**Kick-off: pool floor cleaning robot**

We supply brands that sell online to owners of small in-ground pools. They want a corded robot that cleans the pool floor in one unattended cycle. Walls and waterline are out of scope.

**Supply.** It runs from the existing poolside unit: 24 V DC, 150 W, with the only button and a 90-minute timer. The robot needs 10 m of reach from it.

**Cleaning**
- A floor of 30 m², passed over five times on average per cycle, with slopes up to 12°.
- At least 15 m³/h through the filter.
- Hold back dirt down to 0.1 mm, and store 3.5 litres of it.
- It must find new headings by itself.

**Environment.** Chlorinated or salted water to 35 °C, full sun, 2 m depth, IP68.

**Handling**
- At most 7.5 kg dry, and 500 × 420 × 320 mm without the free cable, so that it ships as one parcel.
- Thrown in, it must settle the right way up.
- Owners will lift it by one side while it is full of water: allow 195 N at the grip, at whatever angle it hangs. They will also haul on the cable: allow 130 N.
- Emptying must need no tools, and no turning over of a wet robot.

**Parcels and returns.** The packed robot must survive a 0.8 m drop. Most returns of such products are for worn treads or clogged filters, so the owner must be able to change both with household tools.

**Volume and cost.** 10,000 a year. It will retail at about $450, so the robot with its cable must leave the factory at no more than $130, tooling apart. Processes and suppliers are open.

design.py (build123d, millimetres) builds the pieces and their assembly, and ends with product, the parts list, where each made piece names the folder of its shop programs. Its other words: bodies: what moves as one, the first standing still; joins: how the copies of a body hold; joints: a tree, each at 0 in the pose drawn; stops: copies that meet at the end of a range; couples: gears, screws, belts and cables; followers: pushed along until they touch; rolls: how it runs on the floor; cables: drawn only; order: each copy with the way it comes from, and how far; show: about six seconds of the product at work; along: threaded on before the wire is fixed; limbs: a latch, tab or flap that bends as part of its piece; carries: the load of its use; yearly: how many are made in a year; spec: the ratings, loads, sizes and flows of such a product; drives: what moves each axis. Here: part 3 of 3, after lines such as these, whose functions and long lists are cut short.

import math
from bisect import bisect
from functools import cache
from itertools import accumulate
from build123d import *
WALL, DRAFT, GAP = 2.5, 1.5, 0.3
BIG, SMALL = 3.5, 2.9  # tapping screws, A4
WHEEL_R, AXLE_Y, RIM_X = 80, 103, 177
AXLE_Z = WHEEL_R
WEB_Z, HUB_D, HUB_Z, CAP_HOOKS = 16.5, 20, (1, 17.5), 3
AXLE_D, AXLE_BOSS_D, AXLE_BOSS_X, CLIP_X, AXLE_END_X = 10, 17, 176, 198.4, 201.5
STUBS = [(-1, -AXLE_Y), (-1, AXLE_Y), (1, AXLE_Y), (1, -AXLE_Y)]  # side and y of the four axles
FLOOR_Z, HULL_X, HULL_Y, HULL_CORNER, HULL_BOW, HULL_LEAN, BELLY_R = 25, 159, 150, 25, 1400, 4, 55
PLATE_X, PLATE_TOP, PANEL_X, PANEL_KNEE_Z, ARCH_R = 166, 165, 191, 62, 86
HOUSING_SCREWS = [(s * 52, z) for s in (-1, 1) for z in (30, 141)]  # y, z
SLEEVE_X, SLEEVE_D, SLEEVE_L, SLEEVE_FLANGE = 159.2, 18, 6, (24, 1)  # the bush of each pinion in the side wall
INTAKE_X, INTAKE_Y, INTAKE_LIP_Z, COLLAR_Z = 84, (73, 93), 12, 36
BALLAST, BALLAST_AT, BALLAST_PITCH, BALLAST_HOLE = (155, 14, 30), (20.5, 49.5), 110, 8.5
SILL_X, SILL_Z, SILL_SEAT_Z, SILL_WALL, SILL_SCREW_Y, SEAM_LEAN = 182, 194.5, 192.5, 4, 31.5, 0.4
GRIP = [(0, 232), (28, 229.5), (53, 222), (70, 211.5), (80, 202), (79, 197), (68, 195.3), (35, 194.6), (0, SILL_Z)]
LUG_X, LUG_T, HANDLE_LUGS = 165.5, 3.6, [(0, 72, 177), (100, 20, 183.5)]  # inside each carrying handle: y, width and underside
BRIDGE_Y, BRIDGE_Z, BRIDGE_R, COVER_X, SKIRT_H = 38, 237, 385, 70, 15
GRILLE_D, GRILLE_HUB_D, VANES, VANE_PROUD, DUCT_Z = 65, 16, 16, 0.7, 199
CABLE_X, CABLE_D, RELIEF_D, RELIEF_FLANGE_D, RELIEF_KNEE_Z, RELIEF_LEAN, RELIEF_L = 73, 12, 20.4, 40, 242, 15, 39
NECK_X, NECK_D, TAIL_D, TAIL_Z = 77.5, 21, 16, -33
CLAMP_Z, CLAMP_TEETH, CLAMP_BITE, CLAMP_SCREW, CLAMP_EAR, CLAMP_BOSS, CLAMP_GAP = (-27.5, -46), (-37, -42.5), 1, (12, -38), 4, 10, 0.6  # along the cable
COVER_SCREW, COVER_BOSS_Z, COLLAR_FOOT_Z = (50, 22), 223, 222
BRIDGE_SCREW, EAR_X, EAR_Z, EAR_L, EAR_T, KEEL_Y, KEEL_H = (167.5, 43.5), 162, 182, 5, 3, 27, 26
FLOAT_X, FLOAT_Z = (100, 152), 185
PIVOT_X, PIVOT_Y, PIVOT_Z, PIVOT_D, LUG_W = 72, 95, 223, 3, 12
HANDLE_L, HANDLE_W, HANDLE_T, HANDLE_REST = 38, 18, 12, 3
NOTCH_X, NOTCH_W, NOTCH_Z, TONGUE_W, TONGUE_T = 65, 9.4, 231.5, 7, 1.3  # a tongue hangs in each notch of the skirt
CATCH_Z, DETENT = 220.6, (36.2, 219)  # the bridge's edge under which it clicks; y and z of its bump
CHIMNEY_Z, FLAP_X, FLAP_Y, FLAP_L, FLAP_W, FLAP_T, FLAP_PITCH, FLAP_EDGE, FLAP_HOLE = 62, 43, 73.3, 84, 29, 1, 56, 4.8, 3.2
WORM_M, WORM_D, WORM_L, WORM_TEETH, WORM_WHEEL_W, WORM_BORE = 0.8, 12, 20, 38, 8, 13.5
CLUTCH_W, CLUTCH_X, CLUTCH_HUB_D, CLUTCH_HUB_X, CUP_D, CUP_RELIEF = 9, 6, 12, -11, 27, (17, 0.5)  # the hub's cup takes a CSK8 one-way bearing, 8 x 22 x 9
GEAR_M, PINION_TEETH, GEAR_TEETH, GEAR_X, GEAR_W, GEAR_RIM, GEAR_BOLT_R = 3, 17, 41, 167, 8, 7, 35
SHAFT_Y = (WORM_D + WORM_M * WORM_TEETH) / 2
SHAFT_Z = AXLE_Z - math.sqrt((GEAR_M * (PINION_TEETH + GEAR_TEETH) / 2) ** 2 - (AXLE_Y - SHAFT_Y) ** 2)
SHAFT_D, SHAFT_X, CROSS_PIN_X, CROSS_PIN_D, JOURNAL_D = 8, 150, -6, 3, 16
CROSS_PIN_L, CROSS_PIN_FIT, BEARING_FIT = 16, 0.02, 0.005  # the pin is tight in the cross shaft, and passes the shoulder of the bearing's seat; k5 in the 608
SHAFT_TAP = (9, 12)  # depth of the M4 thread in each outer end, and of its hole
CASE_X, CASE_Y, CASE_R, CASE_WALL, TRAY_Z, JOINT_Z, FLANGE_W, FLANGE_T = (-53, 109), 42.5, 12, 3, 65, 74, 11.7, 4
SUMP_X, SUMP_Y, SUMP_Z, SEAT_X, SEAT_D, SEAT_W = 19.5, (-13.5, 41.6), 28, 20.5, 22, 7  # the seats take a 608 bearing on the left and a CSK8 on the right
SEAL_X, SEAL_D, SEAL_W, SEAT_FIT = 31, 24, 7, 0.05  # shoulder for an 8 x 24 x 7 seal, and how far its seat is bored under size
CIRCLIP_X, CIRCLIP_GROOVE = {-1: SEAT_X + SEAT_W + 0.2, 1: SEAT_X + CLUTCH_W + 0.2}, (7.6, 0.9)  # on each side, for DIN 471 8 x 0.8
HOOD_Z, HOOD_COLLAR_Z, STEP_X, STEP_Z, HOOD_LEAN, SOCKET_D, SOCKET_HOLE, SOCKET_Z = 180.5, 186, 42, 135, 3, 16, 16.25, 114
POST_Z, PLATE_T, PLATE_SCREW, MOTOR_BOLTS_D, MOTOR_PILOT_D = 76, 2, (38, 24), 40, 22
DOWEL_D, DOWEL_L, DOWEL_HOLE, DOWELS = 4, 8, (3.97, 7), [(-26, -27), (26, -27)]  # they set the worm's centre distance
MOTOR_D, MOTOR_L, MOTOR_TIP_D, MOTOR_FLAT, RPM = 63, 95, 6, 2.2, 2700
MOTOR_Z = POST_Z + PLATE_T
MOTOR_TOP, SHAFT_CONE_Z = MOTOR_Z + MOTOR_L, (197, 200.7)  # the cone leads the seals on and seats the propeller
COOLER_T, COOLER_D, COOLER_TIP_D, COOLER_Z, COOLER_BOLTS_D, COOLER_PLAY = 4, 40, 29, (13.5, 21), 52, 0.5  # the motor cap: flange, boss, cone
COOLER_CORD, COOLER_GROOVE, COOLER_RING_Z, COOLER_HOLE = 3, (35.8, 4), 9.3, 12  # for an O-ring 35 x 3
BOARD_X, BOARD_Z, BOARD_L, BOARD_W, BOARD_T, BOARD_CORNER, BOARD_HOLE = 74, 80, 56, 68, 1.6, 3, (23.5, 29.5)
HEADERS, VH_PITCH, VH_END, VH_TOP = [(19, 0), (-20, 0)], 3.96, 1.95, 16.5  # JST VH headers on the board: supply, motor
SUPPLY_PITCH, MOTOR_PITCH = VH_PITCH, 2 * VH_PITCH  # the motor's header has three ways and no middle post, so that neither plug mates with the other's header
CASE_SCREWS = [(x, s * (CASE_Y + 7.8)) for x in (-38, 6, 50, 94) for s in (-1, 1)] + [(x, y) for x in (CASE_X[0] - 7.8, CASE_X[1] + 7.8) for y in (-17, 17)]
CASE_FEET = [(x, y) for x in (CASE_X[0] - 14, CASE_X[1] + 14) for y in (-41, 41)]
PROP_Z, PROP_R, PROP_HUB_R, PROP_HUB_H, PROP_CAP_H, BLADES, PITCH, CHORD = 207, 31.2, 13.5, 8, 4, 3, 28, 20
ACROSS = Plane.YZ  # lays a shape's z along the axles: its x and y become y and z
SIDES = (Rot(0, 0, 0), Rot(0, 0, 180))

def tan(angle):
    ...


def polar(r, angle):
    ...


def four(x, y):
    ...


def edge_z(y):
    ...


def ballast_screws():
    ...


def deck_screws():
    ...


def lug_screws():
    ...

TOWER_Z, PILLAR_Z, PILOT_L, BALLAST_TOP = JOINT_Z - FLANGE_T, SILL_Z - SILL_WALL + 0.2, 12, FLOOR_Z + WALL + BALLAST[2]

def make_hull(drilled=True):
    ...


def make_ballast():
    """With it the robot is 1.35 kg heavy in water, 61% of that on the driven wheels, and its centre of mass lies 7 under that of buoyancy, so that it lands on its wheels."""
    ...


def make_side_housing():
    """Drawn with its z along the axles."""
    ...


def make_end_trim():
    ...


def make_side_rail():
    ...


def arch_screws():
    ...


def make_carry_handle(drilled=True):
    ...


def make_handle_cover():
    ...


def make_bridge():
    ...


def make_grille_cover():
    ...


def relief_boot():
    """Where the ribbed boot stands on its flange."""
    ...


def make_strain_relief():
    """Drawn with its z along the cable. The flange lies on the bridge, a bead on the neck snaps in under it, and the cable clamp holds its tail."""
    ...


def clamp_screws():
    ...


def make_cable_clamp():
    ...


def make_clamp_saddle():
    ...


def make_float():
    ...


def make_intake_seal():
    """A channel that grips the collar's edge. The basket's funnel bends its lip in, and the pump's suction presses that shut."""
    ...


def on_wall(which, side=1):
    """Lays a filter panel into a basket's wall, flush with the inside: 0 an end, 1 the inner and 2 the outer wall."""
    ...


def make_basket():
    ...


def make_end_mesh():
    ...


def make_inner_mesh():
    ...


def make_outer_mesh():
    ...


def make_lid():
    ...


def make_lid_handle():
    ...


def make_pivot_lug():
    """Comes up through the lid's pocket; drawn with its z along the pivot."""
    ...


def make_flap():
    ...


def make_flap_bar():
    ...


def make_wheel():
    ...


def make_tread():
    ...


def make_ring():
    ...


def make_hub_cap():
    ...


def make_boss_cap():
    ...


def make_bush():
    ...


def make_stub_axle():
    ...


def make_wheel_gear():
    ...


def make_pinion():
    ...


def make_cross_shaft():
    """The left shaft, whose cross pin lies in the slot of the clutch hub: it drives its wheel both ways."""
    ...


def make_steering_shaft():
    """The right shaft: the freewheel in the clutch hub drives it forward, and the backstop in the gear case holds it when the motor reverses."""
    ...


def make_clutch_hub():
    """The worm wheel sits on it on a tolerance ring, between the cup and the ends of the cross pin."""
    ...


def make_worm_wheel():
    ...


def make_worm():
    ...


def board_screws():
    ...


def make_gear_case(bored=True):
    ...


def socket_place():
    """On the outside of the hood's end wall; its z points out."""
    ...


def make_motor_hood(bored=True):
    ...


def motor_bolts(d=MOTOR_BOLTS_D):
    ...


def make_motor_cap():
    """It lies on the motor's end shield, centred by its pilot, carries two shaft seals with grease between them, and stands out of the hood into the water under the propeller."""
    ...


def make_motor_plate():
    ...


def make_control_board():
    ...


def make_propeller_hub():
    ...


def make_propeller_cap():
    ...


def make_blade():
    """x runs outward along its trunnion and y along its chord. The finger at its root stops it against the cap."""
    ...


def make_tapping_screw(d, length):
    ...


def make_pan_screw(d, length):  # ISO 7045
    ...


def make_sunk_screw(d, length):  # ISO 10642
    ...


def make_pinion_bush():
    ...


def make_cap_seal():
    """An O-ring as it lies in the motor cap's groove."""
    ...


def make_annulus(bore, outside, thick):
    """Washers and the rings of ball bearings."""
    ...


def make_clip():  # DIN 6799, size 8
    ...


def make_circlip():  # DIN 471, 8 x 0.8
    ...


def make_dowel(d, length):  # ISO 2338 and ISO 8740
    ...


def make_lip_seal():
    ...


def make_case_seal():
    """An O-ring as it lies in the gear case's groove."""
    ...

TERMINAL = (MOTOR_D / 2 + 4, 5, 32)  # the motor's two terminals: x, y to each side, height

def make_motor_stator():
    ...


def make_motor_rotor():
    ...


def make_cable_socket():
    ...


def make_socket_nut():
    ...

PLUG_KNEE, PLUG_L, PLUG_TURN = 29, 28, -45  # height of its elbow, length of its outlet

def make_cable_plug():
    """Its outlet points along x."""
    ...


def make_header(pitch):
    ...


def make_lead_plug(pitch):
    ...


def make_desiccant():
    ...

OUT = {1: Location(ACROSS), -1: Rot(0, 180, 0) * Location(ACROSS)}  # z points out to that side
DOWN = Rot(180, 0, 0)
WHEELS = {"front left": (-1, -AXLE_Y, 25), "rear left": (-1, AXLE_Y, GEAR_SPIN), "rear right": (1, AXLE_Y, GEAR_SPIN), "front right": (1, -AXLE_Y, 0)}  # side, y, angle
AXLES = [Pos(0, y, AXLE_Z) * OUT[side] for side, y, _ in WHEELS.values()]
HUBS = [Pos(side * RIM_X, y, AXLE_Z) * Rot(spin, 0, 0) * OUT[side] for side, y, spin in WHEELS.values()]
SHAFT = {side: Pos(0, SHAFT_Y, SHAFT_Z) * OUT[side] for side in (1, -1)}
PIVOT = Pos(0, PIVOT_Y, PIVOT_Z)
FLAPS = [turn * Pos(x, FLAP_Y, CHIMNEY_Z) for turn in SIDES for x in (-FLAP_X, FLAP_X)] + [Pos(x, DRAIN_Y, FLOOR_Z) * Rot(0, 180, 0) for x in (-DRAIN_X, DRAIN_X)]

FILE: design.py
BLADE_PLACES = [Pos(0, 0, PROP_Z) * Rot(0, 0, 360 * k / BLADES) * Rot(PITCH, 0, 0) for k in range(BLADES)]
BOARD_TOP, SOCKET = Pos(BOARD_X, 0, BOARD_Z + BOARD_T), socket_place()
PLUG = SOCKET * Rot(0, 0, PLUG_TURN)


if __name__ == "__main__":
    big, short, small = make_tapping_screw(BIG, 13), make_tapping_screw(BIG, 9.5), make_tapping_screw(SMALL, 9.5)

    housing, trim, rail, carry, cover = make_side_housing(), make_end_trim(), make_side_rail(), make_carry_handle(), make_handle_cover()
    basket, lid, lid_handle, lug, flap, bar, foam = make_basket(), make_lid(), make_lid_handle(), make_pivot_lug(), make_flap(), make_flap_bar(), make_float()
    inner_mesh, outer_mesh, end_mesh, blade, pinion, gear = make_inner_mesh(), make_outer_mesh(), make_end_mesh(), make_blade(), make_pinion(), make_wheel_gear()
    wheel, tread, ring, hub_cap, bush, stub, clip = make_wheel(), make_tread(), make_ring(), make_hub_cap(), make_bush(), make_stub_axle(), make_clip()
    dowel, m4, seal = make_dowel(3, 18), make_pan_screw(4, 10), make_lip_seal()
    clutch_inner, clutch_outer, axle_washer, washer = make_annulus(8, 12.5, CLUTCH_W), make_annulus(12.6, 22, CLUTCH_W), make_annulus(10.5, 20, 2), make_annulus(4.3, 12, 1)
    intake_seal, pinion_bush, plate_dowel, sunk = make_intake_seal(), make_pinion_bush(), make_dowel(DOWEL_D, DOWEL_L), make_sunk_screw(4, 10)
    seals = [*[at * Pos(0, 0, SEAL_X) for at in SHAFT.values()], *[Pos(0, 0, MOTOR_TOP + COOLER_Z[1] - k * SEAL_W) for k in (2, 1)]]
    assembly = Compound(children=[
        Location() * make_hull(),  # Hull-1
        *[turn * intake_seal for turn in SIDES],  # Intake seal
        *[at * Pos(0, 0, SLEEVE_X) * pinion_bush for at in SHAFT.values()],  # Pinion bush
        Pos(*BALLAST_AT, FLOOR_Z + WALL) * make_ballast(),  # Ballast-1
        *[Pos(x, y, BALLAST_TOP) * washer for x, y in ballast_screws()],  # Ballast washer
        *[Pos(x, y, BALLAST_TOP + 1) * big for x, y in ballast_screws()],  # Ballast screw
        *[turn * Location(ACROSS) * housing for turn in SIDES],  # Side housing
        *[turn * Location(ACROSS) * Pos(y, z, PLATE_X + WALL) * small for turn in SIDES for y, z in HOUSING_SCREWS],  # Housing screw
        *[turn * trim for turn in SIDES],  # End trim
        *[turn * rail for turn in SIDES],  # Side rail
        *[Pos(x, y, edge_z(y) - 3.3) * DOWN * big for x, y in deck_screws()],  # Deck screw
        *[turn * carry for turn in SIDES],  # Carry handle
        *[turn * cover for turn in SIDES],  # Handle cover
        *[turn * Location(ACROSS) * Pos(y, z, x) * DOWN * small for turn in SIDES for y, z, x in arch_screws()],  # Handle screw
        *[Pos(x, y, SILL_SEAT_Z) * big for x, y in four(SILL_X, SILL_SCREW_Y)],  # Sill screw
        *[Pos(x, y, z + LUG_T) * big for x, y, z in lug_screws()],  # Lug screw
        Location() * make_bridge(),  # Bridge-1
        *[Pos(x, y, EAR_Z + EAR_T) * big for x, y in four(*BRIDGE_SCREW)],  # Bridge screw
        Location() * make_grille_cover(),  # Grille cover-1
        *[Pos(x, y, COVER_BOSS_Z - 2) * DOWN * small for x, y in four(*COVER_SCREW)],  # Grille screw
        relief_boot() * make_strain_relief(),  # Strain relief-1
        relief_boot() * make_cable_clamp(),  # Cable clamp-1
        relief_boot() * SIDES[1] * make_clamp_saddle(),  # Clamp saddle-1
        *[relief_boot() * Pos(-CLAMP_EAR, y, z) * OUT[-1] * big for y, z in clamp_screws()],  # Clamp screw
        *[turn * foam for turn in SIDES],  # Float
        *[turn * Pos(sum(FLOAT_X) / 2, 0, FLOAT_Z) * DOWN * washer for turn in SIDES],  # Float washer
        *[turn * Pos(sum(FLOAT_X) / 2, 0, FLOAT_Z - 1) * DOWN * big for turn in SIDES],  # Float screw
        *[turn * basket for turn in SIDES],  # Basket
        *[turn * on_wall(1, s) * inner_mesh for turn in SIDES for s in (-1, 1)],  # Inner mesh
        *[turn * on_wall(2) * outer_mesh for turn in SIDES],  # Outer mesh
        *[turn * on_wall(0, s) * end_mesh for turn in SIDES for s in (-1, 1)],  # End mesh
        *[at * flap for at in FLAPS],  # Flap
        *[at * Pos(0, 0, FLAP_T) * bar for at in FLAPS],  # Flap bar
        *[at * Pos(s * FLAP_PITCH / 2, 0, FLAP_T + WALL) * small for at in FLAPS for s in (-1, 1)],  # Flap screw
        *[turn * lid for turn in SIDES],  # Lid
        *[turn * PIVOT * Pos(x, 0) * OUT[1] * lug for turn in SIDES for x in (-PIVOT_X, PIVOT_X)],  # Pivot lug
        *[turn * PIVOT * Rot(-HANDLE_REST, 0, 0) * lid_handle for turn in SIDES],  # Lid handle
        *[turn * PIVOT * Pos(x - HANDLE_W / 2, 0) * OUT[1] * dowel for turn in SIDES for x in (-PIVOT_X, PIVOT_X)],  # Pivot pin
        *[at * stub for at in AXLES],  # Stub axle
        *[at * wheel for at in HUBS],  # Wheel
        *[at * end * bush for at in HUBS for end in (Pos(0, 0, HUB_Z[0]), Pos(0, 0, HUB_Z[1]) * DOWN)],  # Bush
        *[at * tread for at in HUBS],  # Tread
        *[at * ring for at in HUBS],  # Ring
        *[at * hub_cap for at in HUBS[:3]],  # Hub cap
        HUBS[3] * make_boss_cap(),  # Boss cap-1
        *[at * Pos(0, 0, CLIP_X - 2.1) * axle_washer for at in AXLES],  # Axle washer
        *[at * Pos(0, 0, CLIP_X + 0.02) * clip for at in AXLES],  # Clip
        *[at * gear for at in HUBS[1:3]],  # Wheel gear
        *[at * Pos(*polar(GEAR_BOLT_R, 120 * k), GEAR_X + GEAR_W - RIM_X - 3) * DOWN * big for at in HUBS[1:3] for k in range(3)],  # Gear screw
        *[at * pinion for at in SHAFT.values()],  # Pinion
        *[at * Pos(0, 0, SHAFT_X + 3) * m4 for at in SHAFT.values()],  # Pinion screw
        Location() * make_gear_case(),  # Gear case-1
        *[Pos(x, y, JOINT_Z) * big for x, y in CASE_FEET],  # Unit screw
        SHAFT[-1] * Pos(0, 0, SEAT_X) * make_annulus(12.6, 22, SEAT_W),  # Bearing outer ring-1
        SHAFT[-1] * Pos(0, 0, SEAT_X) * make_annulus(8, 12.5, SEAT_W),  # Bearing inner ring-1
        SHAFT[1] * Pos(0, 0, SEAT_X) * clutch_outer,  # Backstop outer ring-1
        SHAFT[1] * Pos(0, 0, SEAT_X) * clutch_inner,  # Backstop inner ring-1
        SHAFT[1] * Pos(0, 0, CLUTCH_X) * clutch_outer,  # Freewheel outer ring-1
        SHAFT[1] * Pos(0, 0, CLUTCH_X) * clutch_inner,  # Freewheel inner ring-1
        *[at * seal for at in seals],  # Lip seal
        SHAFT[-1] * make_cross_shaft(),  # Cross shaft-1
        SHAFT[1] * make_steering_shaft(),  # Steering shaft-1
        *[at * Pos(0, 0, CIRCLIP_X[side] + 0.05) * make_circlip() for side, at in SHAFT.items()],  # Circlip
        SHAFT[1] * make_clutch_hub(),  # Clutch hub-1
        SHAFT[1] * Pos(0, 0, -WORM_WHEEL_W / 2) * make_annulus(CLUTCH_HUB_D - 0.04, WORM_BORE + 0.04, WORM_WHEEL_W),  # Tolerance ring-1
        SHAFT[1] * make_worm_wheel(),  # Worm wheel-1
        Pos(CROSS_PIN_X, SHAFT_Y, SHAFT_Z - CROSS_PIN_L / 2) * make_dowel(CROSS_PIN_D, CROSS_PIN_L),  # Cross pin-1
        Pos(0, 0, SHAFT_Z) * Rot(0, 0, 90) * make_worm(),  # Worm-1
        Pos(0, 0, POST_Z) * make_motor_plate(),  # Motor plate-1
        *[Pos(x, y, MOTOR_Z - DOWEL_L) * plate_dowel for x, y in DOWELS],  # Plate dowel
        *[Pos(x, y, MOTOR_Z) * short for x, y in four(*PLATE_SCREW)],  # Plate screw
        Pos(0, 0, MOTOR_Z) * make_motor_stator(),  # Motor stator-1
        Pos(0, 0, MOTOR_Z) * make_motor_rotor(),  # Motor rotor-1
        *[Pos(x, y, POST_Z) * DOWN * m4 for x, y in motor_bolts()],  # Motor screw
        Pos(0, 0, MOTOR_TOP) * make_motor_cap(),  # Motor cap-1
        *[Pos(x, y, MOTOR_TOP + COOLER_T - 0.02) * sunk for x, y in motor_bolts(COOLER_BOLTS_D)],  # Cap screw
        Pos(0, 0, MOTOR_TOP + COOLER_RING_Z) * make_cap_seal(),  # Cap seal-1
        Pos(-MOTOR_D / 2 - 7.5, 0, MOTOR_Z) * make_desiccant(),  # Desiccant-1
        Pos(BOARD_X, 0, BOARD_Z) * make_control_board(),  # Control board-1
        *[Pos(x, y, BOARD_Z + BOARD_T) * small for x, y in board_screws()],  # Board screw
        BOARD_TOP * Pos(*HEADERS[0]) * make_header(SUPPLY_PITCH),  # Header-1
        BOARD_TOP * Pos(*HEADERS[0]) * make_lead_plug(SUPPLY_PITCH),  # Lead plug-1
        BOARD_TOP * Pos(*HEADERS[1]) * make_header(MOTOR_PITCH),  # Motor header-1
        BOARD_TOP * Pos(*HEADERS[1]) * make_lead_plug(MOTOR_PITCH),  # Motor plug-1
        Location() * make_case_seal(),  # Case seal-1
        Location() * make_motor_hood(),  # Motor hood-1
        *[Pos(x, y, JOINT_Z + FLANGE_T) * big for x, y in CASE_SCREWS],  # Hood screw
        SOCKET * make_cable_socket(),  # Cable socket-1
        SOCKET * Pos(0, 0, -CASE_WALL - 5) * make_socket_nut(),  # Socket nut-1
        PLUG * make_cable_plug(),  # Cable plug-1
        Pos(0, 0, PROP_Z) * make_propeller_hub(),  # Propeller hub-1
        Pos(0, 0, PROP_Z) * make_propeller_cap(),  # Propeller cap-1
        *[at * blade for at in BLADE_PLACES],  # Blade
        Pos(0, 0, PROP_Z + PROP_CAP_H) * make_pan_screw(3, 12),  # Propeller screw-1
    ])


def copies(name, *numbers):
    """Copies by their numbers; a pair stands for all from the first to the last."""
    return [f"{name}-{k}" for n in numbers for k in (range(n[0], n[1] + 1) if isinstance(n, tuple) else [n])]


def made(name, material, finish):
    return name, {"folder": name.lower().replace(" ", "_"), "material": material, "finish": finish}


def thread(male, d, pitch, z0, z1, x=0, y=0):
    return {"male": male, "d": d, "pitch": pitch, "from": [x, y, z0], "to": [x, y, z1]}


def put(what, way=None, travel=40, **more):
    step = {"put": [what] if isinstance(what, str) else what, **more}
    return {**step, "from": way, "travel": travel} if way else step


WHITE, GREY, BLACK, CREAM = "#f2f0f5 plastic", "#3b4a55 plastic", "#1c1c1e plastic", "#e6d7ae plastic"
UP, LOW, X, FRONT = [0, 0, 1], [0, 0, -1], {1: [1, 0, 0], -1: [-1, 0, 0]}, [0, -1, 0]
MOTOR = "brushed DC motor 63 mm, 24 V 100 W 2700 rpm, hard-chromed double shaft, with thermal protector 120 C"
ONE_WAY = "one-way sprag clutch bearing CSK8, 8 x 22 x 9, 2.5 N m"
TAPPERS = {"TAPPING 3.5x13": ["Deck screw", "Bridge screw", "Sill screw", "Lug screw", "Clamp screw", "Float screw", "Ballast screw", "Gear screw", "Unit screw", "Hood screw"], "TAPPING 3.5x9.5": ["Plate screw"],
           "TAPPING 2.9x9.5": ["Housing screw", "Handle screw", "Grille screw", "Flap screw", "Board screw"]}
pieces = dict([
    *[made(n, "ASA", GREY) for n in ("Hull", "Side housing", "Lid handle", "Flap bar")],
    *[made(n, "ASA", WHITE) for n in ("End trim", "Side rail", "Carry handle", "Handle cover", "Bridge", "Grille cover", "Wheel", "Hub cap", "Boss cap")],
    *[made(n, "fabric", "#dfe1f2 fabric") for n in ("Inner mesh", "Outer mesh", "End mesh")],  # PP filter cloth of 59 microns, drawn as a closed sheet
    *[made(n, "acetal (POM)", WHITE) for n in ("Pivot lug", "Bush", "Pinion")],
    *[made(n, "PP-GF30", BLACK) for n in ("Gear case", "Motor hood", "Cable clamp", "Clamp saddle")],
    *[made(n, "PP-GF30", CREAM) for n in ("Propeller hub", "Propeller cap", "Blade")],
    *[made(n, "stainless steel 316", "stainless steel") for n in ("Stub axle", "Cross shaft", "Steering shaft", "Ballast")],
    made("Basket", "PP", WHITE), made("Lid", "PC", "#005cb8 clear plastic"), made("Flap", "silicone", "#d8d8d8 rubber"), made("Float", "foam", "#e8e8e0 foam"),  # the foam is closed-cell PE
    made("Tread", "rubber EPDM", "#6b788c rubber"), made("Ring", "rubber EPDM", "black rubber"), made("Strain relief", "rubber EPDM", "black rubber"), made("Intake seal", "rubber EPDM", "black rubber"),
    made("Wheel gear", "PBT-GF30", BLACK), made("Worm", "case-hardening steel 16MnCr5", "blackened steel"), made("Worm wheel", "phosphor bronze", "bronze"), made("Motor plate", "galvanised steel DX51D", "zinc steel"), made("Control board", "FR4", "green"),
    made("Clutch hub", "free-cutting steel 11SMnPb30", "blackened steel"), made("Motor cap", "aluminium 6061-T6", "dark grey anodised aluminium"),
    # The M3 and M4 screws are bought with a locking patch on the thread
    *[(n, {"bought": size, "finish": "stainless steel", "material": "stainless steel 316"}) for size, names in {**TAPPERS, "ISO7045 M4x10": ["Pinion screw", "Motor screw"], "ISO7045 M3x12": ["Propeller screw"], "large washer ISO 7093 4.3 x 12 x 1": ["Float washer", "Ballast washer"], "ISO10642 M4x10": ["Cap screw"],
      "ISO7089 M10": ["Axle washer"], "DIN6799 8": ["Clip"], "circlip DIN 471 8 x 0.8": ["Circlip"], "grooved pin ISO 8740 3 x 18": ["Pivot pin"], "ISO2338 4x8": ["Plate dowel"], "ISO2338 3x16": ["Cross pin"]}.items() for n in names],
    ("Bearing outer ring", {"bought": "BEARING 608"}), ("Bearing inner ring", {"bought": "BEARING 608"}),
    *[(f"{unit} {ring} ring", {"bought": ONE_WAY, "material": "bearing steel 100Cr6", "finish": "steel", "grams": grams}) for unit in ("Freewheel", "Backstop") for ring, grams in (("outer", 11), ("inner", 4))],
    ("Tolerance ring", {"bought": "tolerance ring 12 x 13.5 x 8, torque limiter, slips at 2 N m", "material": "stainless spring steel 301", "finish": "stainless steel", "grams": 1}),
    ("Pinion bush", {"bought": "flanged plain bush 16 x 18 x 6, polymer for use under water", "material": "PPS-GF40", "finish": "#8a8d90 plastic", "grams": 1}),
    ("Lip seal", {"bought": "double-lip shaft seal 8 x 24 x 7 FKM, pressure type 2 bar, stainless spring", "material": "rubber FKM", "finish": "black rubber", "grams": 4}),
    ("Cap seal", {"bought": "O-ring 35 x 3 EPDM", "material": "rubber EPDM", "finish": "black rubber", "grams": 1}),
    ("Case seal", {"bought": "O-ring 152 x 2.5 EPDM", "material": "rubber EPDM", "finish": "black rubber", "grams": 3}),
    ("Motor stator", {"bought": MOTOR, "finish": "blackened steel", "material": "steel", "grams": 750,
                      "threads": [thread(False, 4, 0.7, 0, 9, x, y) for x, y in motor_bolts()] + [thread(False, 4, 0.7, MOTOR_L, MOTOR_L - 9, x, y) for x, y in motor_bolts(COOLER_BOLTS_D)]}),
    ("Motor rotor", {"bought": MOTOR, "finish": "stainless steel", "material": "stainless steel 316", "grams": 480, "threads": [thread(False, 3, 0.5, PROP_Z - MOTOR_Z - 0.5, PROP_Z - MOTOR_Z - 9.5)]}),
    ("Cable socket", {"bought": "panel socket M16, 2 poles, keyed, IP68, 10 A, with its gasket", "material": "PA6-GF30", "finish": BLACK, "grams": 9, "threads": [thread(True, SOCKET_D, 1.5, 0, -13), thread(True, 18, 1, 3, 13)]}),
    ("Socket nut", {"bought": "lock nut M16x1.5", "material": "PA6-GF30", "finish": BLACK, "grams": 2, "threads": [thread(False, SOCKET_D, 1.5, 0, 5)]}),
    ("Cable plug", {"bought": "rewirable angled cable plug with O-ring and screw cap, 2 poles, keyed, IP68, 10 A", "material": "PA6-GF30", "finish": WHITE, "grams": 22, "threads": [thread(False, 18, 1, 4, 13)]}),
    ("Header", {"bought": "JST B2P-VH header, 2 poles, 10 A", "material": "PA6", "finish": WHITE, "grams": 1}),
    ("Lead plug", {"bought": "JST VHR-2N plug, 2 poles, keyed, 10 A", "material": "PA6", "finish": WHITE, "grams": 1}),
    ("Motor header", {"bought": "JST B2P3-VH header, 3 ways without the middle post, 10 A", "material": "PA6", "finish": WHITE, "grams": 1}),
    ("Motor plug", {"bought": "JST VHR-3N plug, 3 ways with contacts in the outer two, keyed, 10 A", "material": "PA6", "finish": WHITE, "grams": 1}),
    ("Desiccant", {"bought": "silica gel sachet 10 g", "material": "paper", "finish": "#c9a46a paint", "grams": 11}),
])
pieces["Cross shaft"]["threads"] = pieces["Steering shaft"]["threads"] = [thread(False, 4, 0.7, SHAFT_X, SHAFT_X - SHAFT_TAP[0])]

ENDS = {"rear": 1, "front": -1}
bodies = {
    "frame": ["Hull-1"],
    "rotor": ["Motor rotor-1", "Worm-1", "Propeller hub-1", "Propeller cap-1", "Propeller screw-1"],
    **{f"blade {k}": [f"Blade-{k}"] for k in (1, 2, 3)},
    "cross shaft": ["Cross shaft-1", "Clutch hub-1", "Tolerance ring-1", "Worm wheel-1", "Cross pin-1", "Freewheel outer ring-1", "Circlip-2", "Bearing inner ring-1", "Pinion-2", "Pinion screw-2"],
    "steering shaft": ["Steering shaft-1", "Freewheel inner ring-1", "Backstop inner ring-1", "Circlip-1", "Pinion-1", "Pinion screw-1"],
    **{f"{name} wheel": [f"{n}-{k}" for n in ("Wheel", "Tread", "Ring")] + copies("Bush", 2 * k - 1, 2 * k) + [f"Hub cap-{k}" if k < 4 else "Boss cap-1"] + ([f"Wheel gear-{k - 1}", *copies("Gear screw", (3 * k - 5, 3 * k - 3))] if k in (2, 3) else []) for k, name in enumerate(WHEELS, 1)},
    **{f"{end} basket": [f"{n}-{k}" for n in ("Basket", "Outer mesh", "Lid")] + [c for n in ("Inner mesh", "End mesh", "Flap", "Flap bar", "Pivot lug") for c in copies(n, 2 * k - 1, 2 * k)] + copies("Flap screw", (4 * k - 3, 4 * k)) for k, end in enumerate(ENDS, 1)},
    **{f"{end} handle": [f"Lid handle-{k}", *copies("Pivot pin", 2 * k - 1, 2 * k)] for k, end in enumerate(ENDS, 1)},
}

MESHES = {k: [f"Outer mesh-{k}", *copies("Inner mesh", 2 * k - 1, 2 * k), *copies("End mesh", 2 * k - 1, 2 * k)] for k in (1, 2)}
joins = [
    *[[f"Stub axle-{k}", "Hull-1", "press"] for k in (1, 2, 3, 4)],  # its head and the wheel's clip keep each in the wall
    *[[f"{n}-{k}", to, "press"] for n, to in (("Pinion bush", "Hull-1"), ("Intake seal", "Hull-1"), ("Plate dowel", "Gear case-1")) for k in (1, 2)],
    ["Worm-1", "Motor rotor-1", "press"], ["Cross pin-1", "Cross shaft-1", "press"], ["Tolerance ring-1", "Clutch hub-1", "press"], ["Worm wheel-1", "Tolerance ring-1", "press"],
    *[[bush, f"Wheel-{k}", "press"] for k in (1, 2, 3, 4) for bush in copies("Bush", 2 * k - 1, 2 * k)],  # their flanges are shut in between the axle's boss and its washer
    *[[f"{n}-{k}", f"Wheel-{k}", "press"] for k in (1, 2, 3, 4) for n in ("Tread", "Ring")],  # stretched over the flange into their grooves
    *[[f"Hub cap-{k}", f"Wheel-{k}", "snap"] for k in (1, 2, 3)], ["Boss cap-1", "Wheel-4", "snap"],
    *[[f"Lip seal-{k}", "Gear case-1" if k < 3 else "Motor cap-1", "press"] for k in (1, 2, 3, 4)],
    *[[f"{unit} {ring} ring-1", seat, "press"] for unit, *seats in (("Bearing", "Gear case-1", "Cross shaft-1"), ("Backstop", "Gear case-1", "Steering shaft-1"), ("Freewheel", "Clutch hub-1", "Steering shaft-1")) for ring, seat in zip(("outer", "inner"), seats)],
    ["Circlip-1", "Steering shaft-1", "snap"], ["Circlip-2", "Cross shaft-1", "snap"],
    ["Strain relief-1", "Bridge-1", "snap"], ["Cable clamp-1", "Strain relief-1", "clamp"],
    ["Desiccant-1", "Motor plate-1", "glue"],  # a pad of adhesive tape
    ["Header-1", "Control board-1", "solder"], ["Motor header-1", "Control board-1", "solder"],
    ["Lead plug-1", "Header-1", "press"], ["Motor plug-1", "Motor header-1", "press"],  # held by the plug's own latch
    *[[f"Lid-{k}", f"Basket-{k}", "snap"] for k in (1, 2)],
    *[[f"Basket-{k}", mesh, "overmould"] for k in (1, 2) for mesh in MESHES[k]],
    *[[f"Pivot pin-{k}", f"Lid handle-{(k + 1) // 2}", "press"] for k in (1, 2, 3, 4)],  # by its grooves, which are not drawn
]

SWING, HANDLE_UP, RATIO = 180 - 2 * PITCH, 90 + HANDLE_REST, WORM_TEETH * GEAR_TEETH / PINION_TEETH
joints = [
    {"name": "propeller", "type": "hinge", "on": "frame", "moves": "rotor", "at": [0, 0, MOTOR_Z + MOTOR_L / 2], "axis": UP},
    *[{"name": f"blade {k + 1}", "type": "hinge", "on": "rotor", "moves": f"blade {k + 1}", "at": [*polar(PROP_HUB_R - 2, 120 * k), PROP_Z], "axis": [*polar(1, 120 * k), 0], "range": [0, SWING], "holds_by": "load"} for k in range(BLADES)],
    {"name": "cross shaft", "type": "hinge", "on": "frame", "moves": "cross shaft", "at": [0, SHAFT_Y, SHAFT_Z], "axis": X[1]},
    # Steering. Going forward, the freewheel locks this shaft to the cross shaft, 1 to 1: both rear wheels drive, and the robot runs straight at 15 m/min.
    # In reverse the freewheel runs free and the backstop holds this shaft still: only the left wheel drives, and the robot backs round a curve of 0.4 m radius, at about 17 degrees a second.
    {"name": "steering", "type": "hinge", "on": "frame", "moves": "steering shaft", "at": [SEAT_X + CLUTCH_W / 2, SHAFT_Y, SHAFT_Z], "axis": X[1], "holds_by": ["Backstop outer ring-1", "Backstop inner ring-1"]},
    *[{"name": f"{name} wheel", "type": "hinge", "on": "frame", "moves": f"{name} wheel", "at": [side * (RIM_X + 10), y, AXLE_Z], "axis": X[1]} for name, (side, y, _) in WHEELS.items()],
    *[{"name": f"{end} basket", "type": "slide", "on": "frame", "moves": f"{end} basket", "at": [0, s * PIVOT_Y, 130], "axis": UP, "range": [0, 215], "comes_out": True, "holds_by": [f"Basket-{(3 - s) // 2}", "Bridge-1"]} for end, s in ENDS.items()],
    *[{"name": f"{end} handle", "type": "hinge", "on": f"{end} basket", "moves": f"{end} handle", "at": [0, s * PIVOT_Y, PIVOT_Z], "axis": X[s], "range": [0, HANDLE_UP], "holds_by": "hand"} for end, s in ENDS.items()],
]


def flap_steps(first, way):
    return [put(copies("Flap", first, first + 1), way, 200), put(copies("Flap bar", first, first + 1), way, 200), put(copies("Flap screw", (2 * first - 1, 2 * first + 2)), way, 200)]


def basket_steps(k, s):
    return [
        {"group": f"lid {k}", "steps": [put(f"Lid-{k}"), put(copies("Pivot lug", 2 * k - 1, 2 * k), LOW), put(f"Lid handle-{k}", UP), *[put(f"Pivot pin-{2 * k - j}", path=[[s * (2 * j - 1) * 30, 0, 0], [0, 0, 40]]) for j in (0, 1)]]},
        {"group": f"basket {k}", "steps": [put(MESHES[k]), put(f"Basket-{k}", LOW, 220), *flap_steps(2 * k - 1, UP), put(f"@lid {k}", UP, 50)]},  # the frame is moulded onto the panels
        put(f"@basket {k}", UP, 230)]


def wheel_steps(k, side):
    geared = [put(f"Wheel gear-{k - 1}", X[-side]), put(copies("Gear screw", (3 * k - 5, 3 * k - 3)), X[-side])] if k in (2, 3) else []
    return [{"group": f"wheel {k}", "steps": [put(f"Wheel-{k}"), put(f"Bush-{2 * k - 1}", X[-side]), put(f"Bush-{2 * k}", X[side]), put(f"Tread-{k}", X[side]), put(f"Ring-{k}", X[side]), *geared]},
            put(f"@wheel {k}", X[side], 50), put(f"Axle washer-{k}", X[side]), put(f"Clip-{k}", path=[[0, -9, 0], [side * 30, 0, 0]]), put(f"Hub cap-{k}" if k < 4 else "Boss cap-1", X[side])]


def rings(unit):
    return [f"{unit} outer ring-1", f"{unit} inner ring-1"]


SOCKET_WAY = list(SOCKET.z_axis.direction)
order = [
    {"group": "cap", "steps": [put("Motor cap-1"), put("Lip seal-3", UP), put("Lip seal-4", UP), put("Cap seal-1", UP)]},
    # The cap goes on with heat-conducting paste
    {"group": "motor", "steps": [put(["Motor stator-1", "Motor rotor-1"]), put("Worm-1", LOW), put("Motor plate-1", LOW, 60), put(copies("Motor screw", (1, 4)), LOW), put("@cap", UP), put(copies("Cap screw", (1, 4)), UP), put("Desiccant-1", UP, 100)]},
    {"group": "board", "steps": [put("Control board-1"), put(["Header-1", "Motor header-1"], UP)]},
    {"group": "hood", "steps": [put("Motor hood-1"), put("Cable socket-1", SOCKET_WAY), put("Socket nut-1", path=[[-20 * v for v in SOCKET_WAY], [0, 0, -60]])]},
    {"group": "clutch", "steps": [put("Clutch hub-1"), put(rings("Freewheel"), X[1]), put("Tolerance ring-1", X[-1]), put("Worm wheel-1", X[-1])]},
    # The bearing is pressed on by its inner ring, to the tool's stop, and the pin with the shaft in a V-block
    {"group": "left shaft", "steps": [put("Cross shaft-1"), put(rings("Bearing"), X[1]), put("Cross pin-1", UP)]},
    # The steering shaft goes in from the left, through the clutch hub, while a tube in the empty right seat backs the freewheel's inner ring. The ram stays behind it as the anvil
    # for the backstop, which a sleeve presses on by both rings. A sleeve on the outer ring presses the left shaft's bearing home, as its pin enters the hub's slot
    {"group": "unit", "steps": [
        put("Gear case-1"), put("@clutch", UP, 60), put("Steering shaft-1", X[-1], 230), put(rings("Backstop"), X[1], 140), put("@left shaft", X[-1], 90),
        put("Circlip-1", X[1], 130), put("Circlip-2", X[-1], 130), put("Lip seal-1", X[1], 130), put("Lip seal-2", X[-1], 130),
        put("@motor", path=[[0, -2.6, 0], [0, 0, 60]]), put(copies("Plate dowel", 1, 2), UP), put(copies("Plate screw", (1, 4)), UP), put("@board", UP), put(copies("Board screw", (1, 4)), UP), put(["Lead plug-1", "Motor plug-1"], UP),
        put("Case seal-1", UP, 150), put("@hood", UP, 140), put(copies("Hood screw", (1, 12)), UP),
        put("Propeller hub-1", UP), put(copies("Blade", (1, 3)), UP), put("Propeller cap-1", UP), put("Propeller screw-1", UP)]},
    put("Hull-1"), *flap_steps(5, LOW), put(copies("Intake seal", 1, 2), UP, 170), put("Ballast-1", UP, 180), put(copies("Ballast washer", 1, 2), UP, 160), put(copies("Ballast screw", 1, 2), UP, 160),
    *[put(f"Stub axle-{k}", X[-side], 50) for k, (side, _) in enumerate(STUBS, 1)], put("Pinion bush-1", X[1]), put("Pinion bush-2", X[-1]),
    # The pinions line the unit up with their bushes before it is screwed down
    put("@unit", UP, 200), *[step for k, side in ((1, 1), (2, -1)) for step in (put(f"Pinion-{k}", X[side], 70), put(f"Pinion screw-{k}", X[side], 50))], put(copies("Unit screw", (1, 4)), UP),
    put(copies("Side rail", 1, 2), UP, 60), put(copies("End trim", 1, 2), UP, 60), put(copies("Deck screw", (1, 8)), LOW),
    *[step for k, side in ((1, 1), (2, -1)) for step in (
        {"group": f"handle {k}", "steps": [put(f"Carry handle-{k}"), put(f"Handle cover-{k}", X[side]), put(copies("Handle screw", (4 * k - 3, 4 * k)), X[-side])]}, put(f"@handle {k}", UP, 60))],
    *[put(copies("Sill screw", k, k + 1), path=[[0, 0, 16], [inward * 8, 0, 0], [0, 0, 60]]) for k, inward in ((1, 1), (3, -1))],
    put(copies("Lug screw", (1, 8)), UP, 80),
    # The cable is threaded through the strain relief and clamped, and its plug is wired on; once the bridge is down, a hand plugs it in through a basket's opening
    {"group": "bridge", "steps": [put("Bridge-1"), put("Grille cover-1", UP), put(copies("Grille screw", (1, 4)), LOW), put("Strain relief-1", UP, 50),
                                  *[put(name, path=[[s * 2, 0, s * 2 * tan(RELIEF_LEAN)], [40 * tan(RELIEF_LEAN), 0, -40]]) for name, s in (("Cable clamp-1", 1), ("Clamp saddle-1", -1))], put(copies("Clamp screw", 1, 2), [-1, 0, -tan(RELIEF_LEAN)]),
                                  put(copies("Float", 1, 2), LOW), put(copies("Float washer", 1, 2), LOW), put(copies("Float screw", 1, 2), LOW)]},
    put("@bridge", UP, 100), put(copies("Bridge screw", (1, 4)), UP), put("Cable plug-1", path=[[10 * v for v in SOCKET_WAY], [0, -57, 0], [0, 0, 150]]),
    *[step for k, side in ((1, 1), (2, -1)) for step in (put(f"Side housing-{k}", X[side], 140), put(copies("Housing screw", (4 * k - 3, 4 * k)), X[side]))],
    *[step for k, (side, _, _) in enumerate(WHEELS.values(), 1) for step in wheel_steps(k, side)],
    *basket_steps(1, 1), *basket_steps(2, -1),
]


def along(place, way):
    """A point of a cable, in the frame, and its direction there."""
    return ["frame", list(place.position), list(way)]


BOOT = [along(relief_boot() * Pos(0, 0, z), relief_boot().z_axis.direction) for z in (CLAMP_Z[1], RELIEF_L)]
# The floating cable's loop of slack, beside the front basket: places and directions
SLACK = [((141, -48, 83.5), (0.1, -1, 0)), ((148, -85, 121), (0.1, 0, 1)), ((150, -47, 159), (-0.05, 1, 0.05)), ((116, -5, 168), (-1, 0.35, 0.3))]
HEADER_Z, CORES = BOARD_Z + BOARD_T + VH_TOP, [(1, "red rubber"), (-1, "black rubber")]
# Each supply lead, 200 long, lies in a coil over the board: the hood comes off the shaft with 155
COIL = [((69 + u, 20 + v, 123 - 2 * k), (v, -u, -1)) for k, (u, v) in enumerate(polar(13, -90 - 90 * k) for k in range(8))]

TONGUES = [(f"{end} tongue{n}", k, s, x) for k, (end, s) in enumerate(ENDS.items(), 1) for n, x in (("", NOTCH_X), (" 2", -NOTCH_X))]
RUN, TURN = round(RATIO * 250), round(RATIO * 90)
product = {
    "name": "Pool floor cleaning robot",
    "yearly": 10000,
    "pieces": pieces, "bodies": bodies, "joins": joins, "joints": joints, "order": order,
    "stops": [*[{"joint": f"blade {k}", "at": at, "between": [f"Blade-{k}", "Propeller cap-1"]} for k in (1, 2, 3) for at in (0, SWING)],
              *[{"joint": f"{end} basket", "at": 0, "between": [f"Basket-{k}", f"End trim-{k}"]} for k, end in enumerate(ENDS, 1)],
              *[{"joint": f"{end} handle", "at": at, "between": [f"Lid handle-{k}", f"Lid-{k}"]} for k, end in enumerate(ENDS, 1) for at in (0, HANDLE_UP)]],
    "limbs": [*[{"name": name, "of": f"Basket-{k}", "box": [[x - TONGUE_W / 2 - 0.5, BRIDGE_Y - 3, DETENT[1] - 6], [x + TONGUE_W / 2 + 0.5, BRIDGE_Y + 4, NOTCH_Z - 0.2]], "at": [s * x, s * (BRIDGE_Y + 1.5), NOTCH_Z - 0.2], "axis": X[s], "range": [0, 11]} for name, k, s, x in TONGUES],
              *[{"name": f"flap {k}", "of": f"Flap-{k}", "box": [[-FLAP_L, 5, -1], [FLAP_L, FLAP_W, FLAP_T + 1]], "at": list((at * Pos(0, 5, FLAP_T)).position), "axis": list(at.x_axis.direction), "range": [0, 35 if k > 4 else 60]} for k, at in enumerate(FLAPS, 1)]],
    "followers": [{"joint": name, "between": [name, "Bridge-1", "Grille cover-1"], "toward": -1} for name, *_ in TONGUES],
    "couples": [{"follows": "cross shaft", "drive": "propeller", "ratio": 1 / WORM_TEETH, "between": ["Worm wheel-1", "Worm-1"]},
                {"follows": "rear right wheel", "drive": "steering", "ratio": -PINION_TEETH / GEAR_TEETH, "between": ["Wheel gear-2", "Pinion-1"]},
                {"follows": "rear left wheel", "drive": "cross shaft", "ratio": -PINION_TEETH / GEAR_TEETH, "between": ["Wheel gear-1", "Pinion-2"]}],
    # One motor turns propeller and rear wheels; its peak is what the board's limit of 6 A gives.
    "drives": [{"joint": "propeller", "by": ["Motor stator-1", "Motor rotor-1"], "rated": 0.34, "peak": 0.4, "speed": RPM * 6, "brake": False}],
    "rolls": {"along": FRONT, "wheels": [[f"{name} wheel", f"Tread-{k}"] for k, name in enumerate(WHEELS, 1) if name != "rear right"], "driven_by": "rear left wheel"},  # the right rear wheel turns with the steering shaft
    # Supply: 24 V DC, 6.3 A, from the poolside unit, whose one button and 90 minute timer switch it (a cabinet of its own).
    #   Floating cable, 2 x 1.5 mm2, with its swivel -> cable plug -> socket in the hood -> two leads, with slack to lift the hood by -> J1 -> fuse 7 A -> 24 V rail.
    # 5 V rail, 20 mA: regulator U1 on the board, for the microcontroller U2.
    # Motor, 5.2 A, held to 6 A by U2, which reads the shunt R11: H-bridge Q1 to Q4, 35 A -> J2 -> two leads, AWG 16 -> its terminals.
    #   It has no brake or encoder. U2 runs it forward on a timer, reverses it for 3 to 10 s to turn, and stops it when the current tells of a jam, or that the robot is out of water.
    #   Its 29 W of heat leave through the motor cap, which stands in the propeller's inflow (1.9 K/W), and through the box (3 K/W): the can runs 34 K over the water. Its own protector opens at 120 C.
    # The robot always turns the same way, so the cable is bought with an in-line swivel, a sealed slip ring, 1.2 m from the strain relief
    # Of the floating cable's 12 m only the first length is drawn
    "cables": [
        {"d": CABLE_D, "finish": "#9a9ba6 rubber", "bought": "floating cable, 12 m, 2 x 1.5 mm2, with in-line swivel: 2 poles, 10 A, IP68",
         "through": [along(PLUG * Pos(PLUG_L, 0, PLUG_KNEE), PLUG.x_axis.direction), *[["frame", list(at), list(way)] for at, way in SLACK], *BOOT, ["frame", [26, 0, 330], [-1, 0, 1]]]},
        *[{"d": 2.4, "finish": colour, "through": [along(SOCKET * Pos(0, s * 3.5, -18), X[-1]), *[["frame", [x, s * y, z], [u, s * v, w]] for (x, y, z), (u, v, w) in COIL], ["frame", [BOARD_X + HEADERS[0][0], s * SUPPLY_PITCH / 2, HEADER_Z], LOW]]} for s, colour in CORES],
        *[{"d": 2.4, "finish": colour, "through": [["frame", [BOARD_X + HEADERS[1][0], s * MOTOR_PITCH / 2, HEADER_Z], UP], ["frame", [TERMINAL[0], s * TERMINAL[1], MOTOR_Z + TERMINAL[2]], X[-1]]]} for s, colour in CORES],
    ],
    "show": [{"move": {f"flap {k}": 45 for k in range(1, 5)}, "seconds": 0.3},
             {"move": {"propeller": -RUN, "steering": -RUN / WORM_TEETH}, "seconds": 2, "steady": True},
             {"move": {f"blade {k}": SWING for k in (1, 2, 3)}, "seconds": 0.4},
             {"move": {"propeller": TURN - RUN}, "seconds": 1, "steady": True},
             {"move": {"front handle": HANDLE_UP, "rear handle": HANDLE_UP, **{f"flap {k}": 0 for k in range(1, 5)}}, "seconds": 0.7},
             {"move": {"front basket": 150, "rear basket": 110}, "seconds": 1},
             {"move": {"front basket": 0, "rear basket": 0}, "seconds": 0.7}],
    "carries": [{"on": [f"Basket-{k}"], "newtons": 20} for k in (1, 2)],
    "spec": {
        "size": [None, 2 * (AXLE_Y + WHEEL_R), None],
        "grams": 6500,
        "volts": 24, "watts": 150, "ip": 68,
        "flows": [{"of": "water", "bar": 0.05, "in": [FLAP_X, s * sum(INTAKE_Y) / 2, INTAKE_LIP_Z + 2], "out": [0, 20, DUCT_Z + 24], "open": {f"flap {k}": 60 for k in (2 - s, 3 - s)}, "bore": 8} for s in (1, -1)],
        "loads": [{"in": "Motor hood-1", "bar": 0.48}, {"on": "Lid handle-1", "newtons": 50, "way": UP},
                  # Lifted out full of water, by one handle, the robot hangs 58 degrees off upright
                  {"on": "Carry handle-1", "newtons": 195, "way": [0.85, 0, 0.53], "at": [SILL_X + 12, 0, GRIP[0][1]]},
                  {"on": "Bridge-1", "newtons": 130, "way": UP, "at": [NECK_X + NECK_D / 2 + 1, 0, COLLAR_FOOT_Z]}],
    },
}
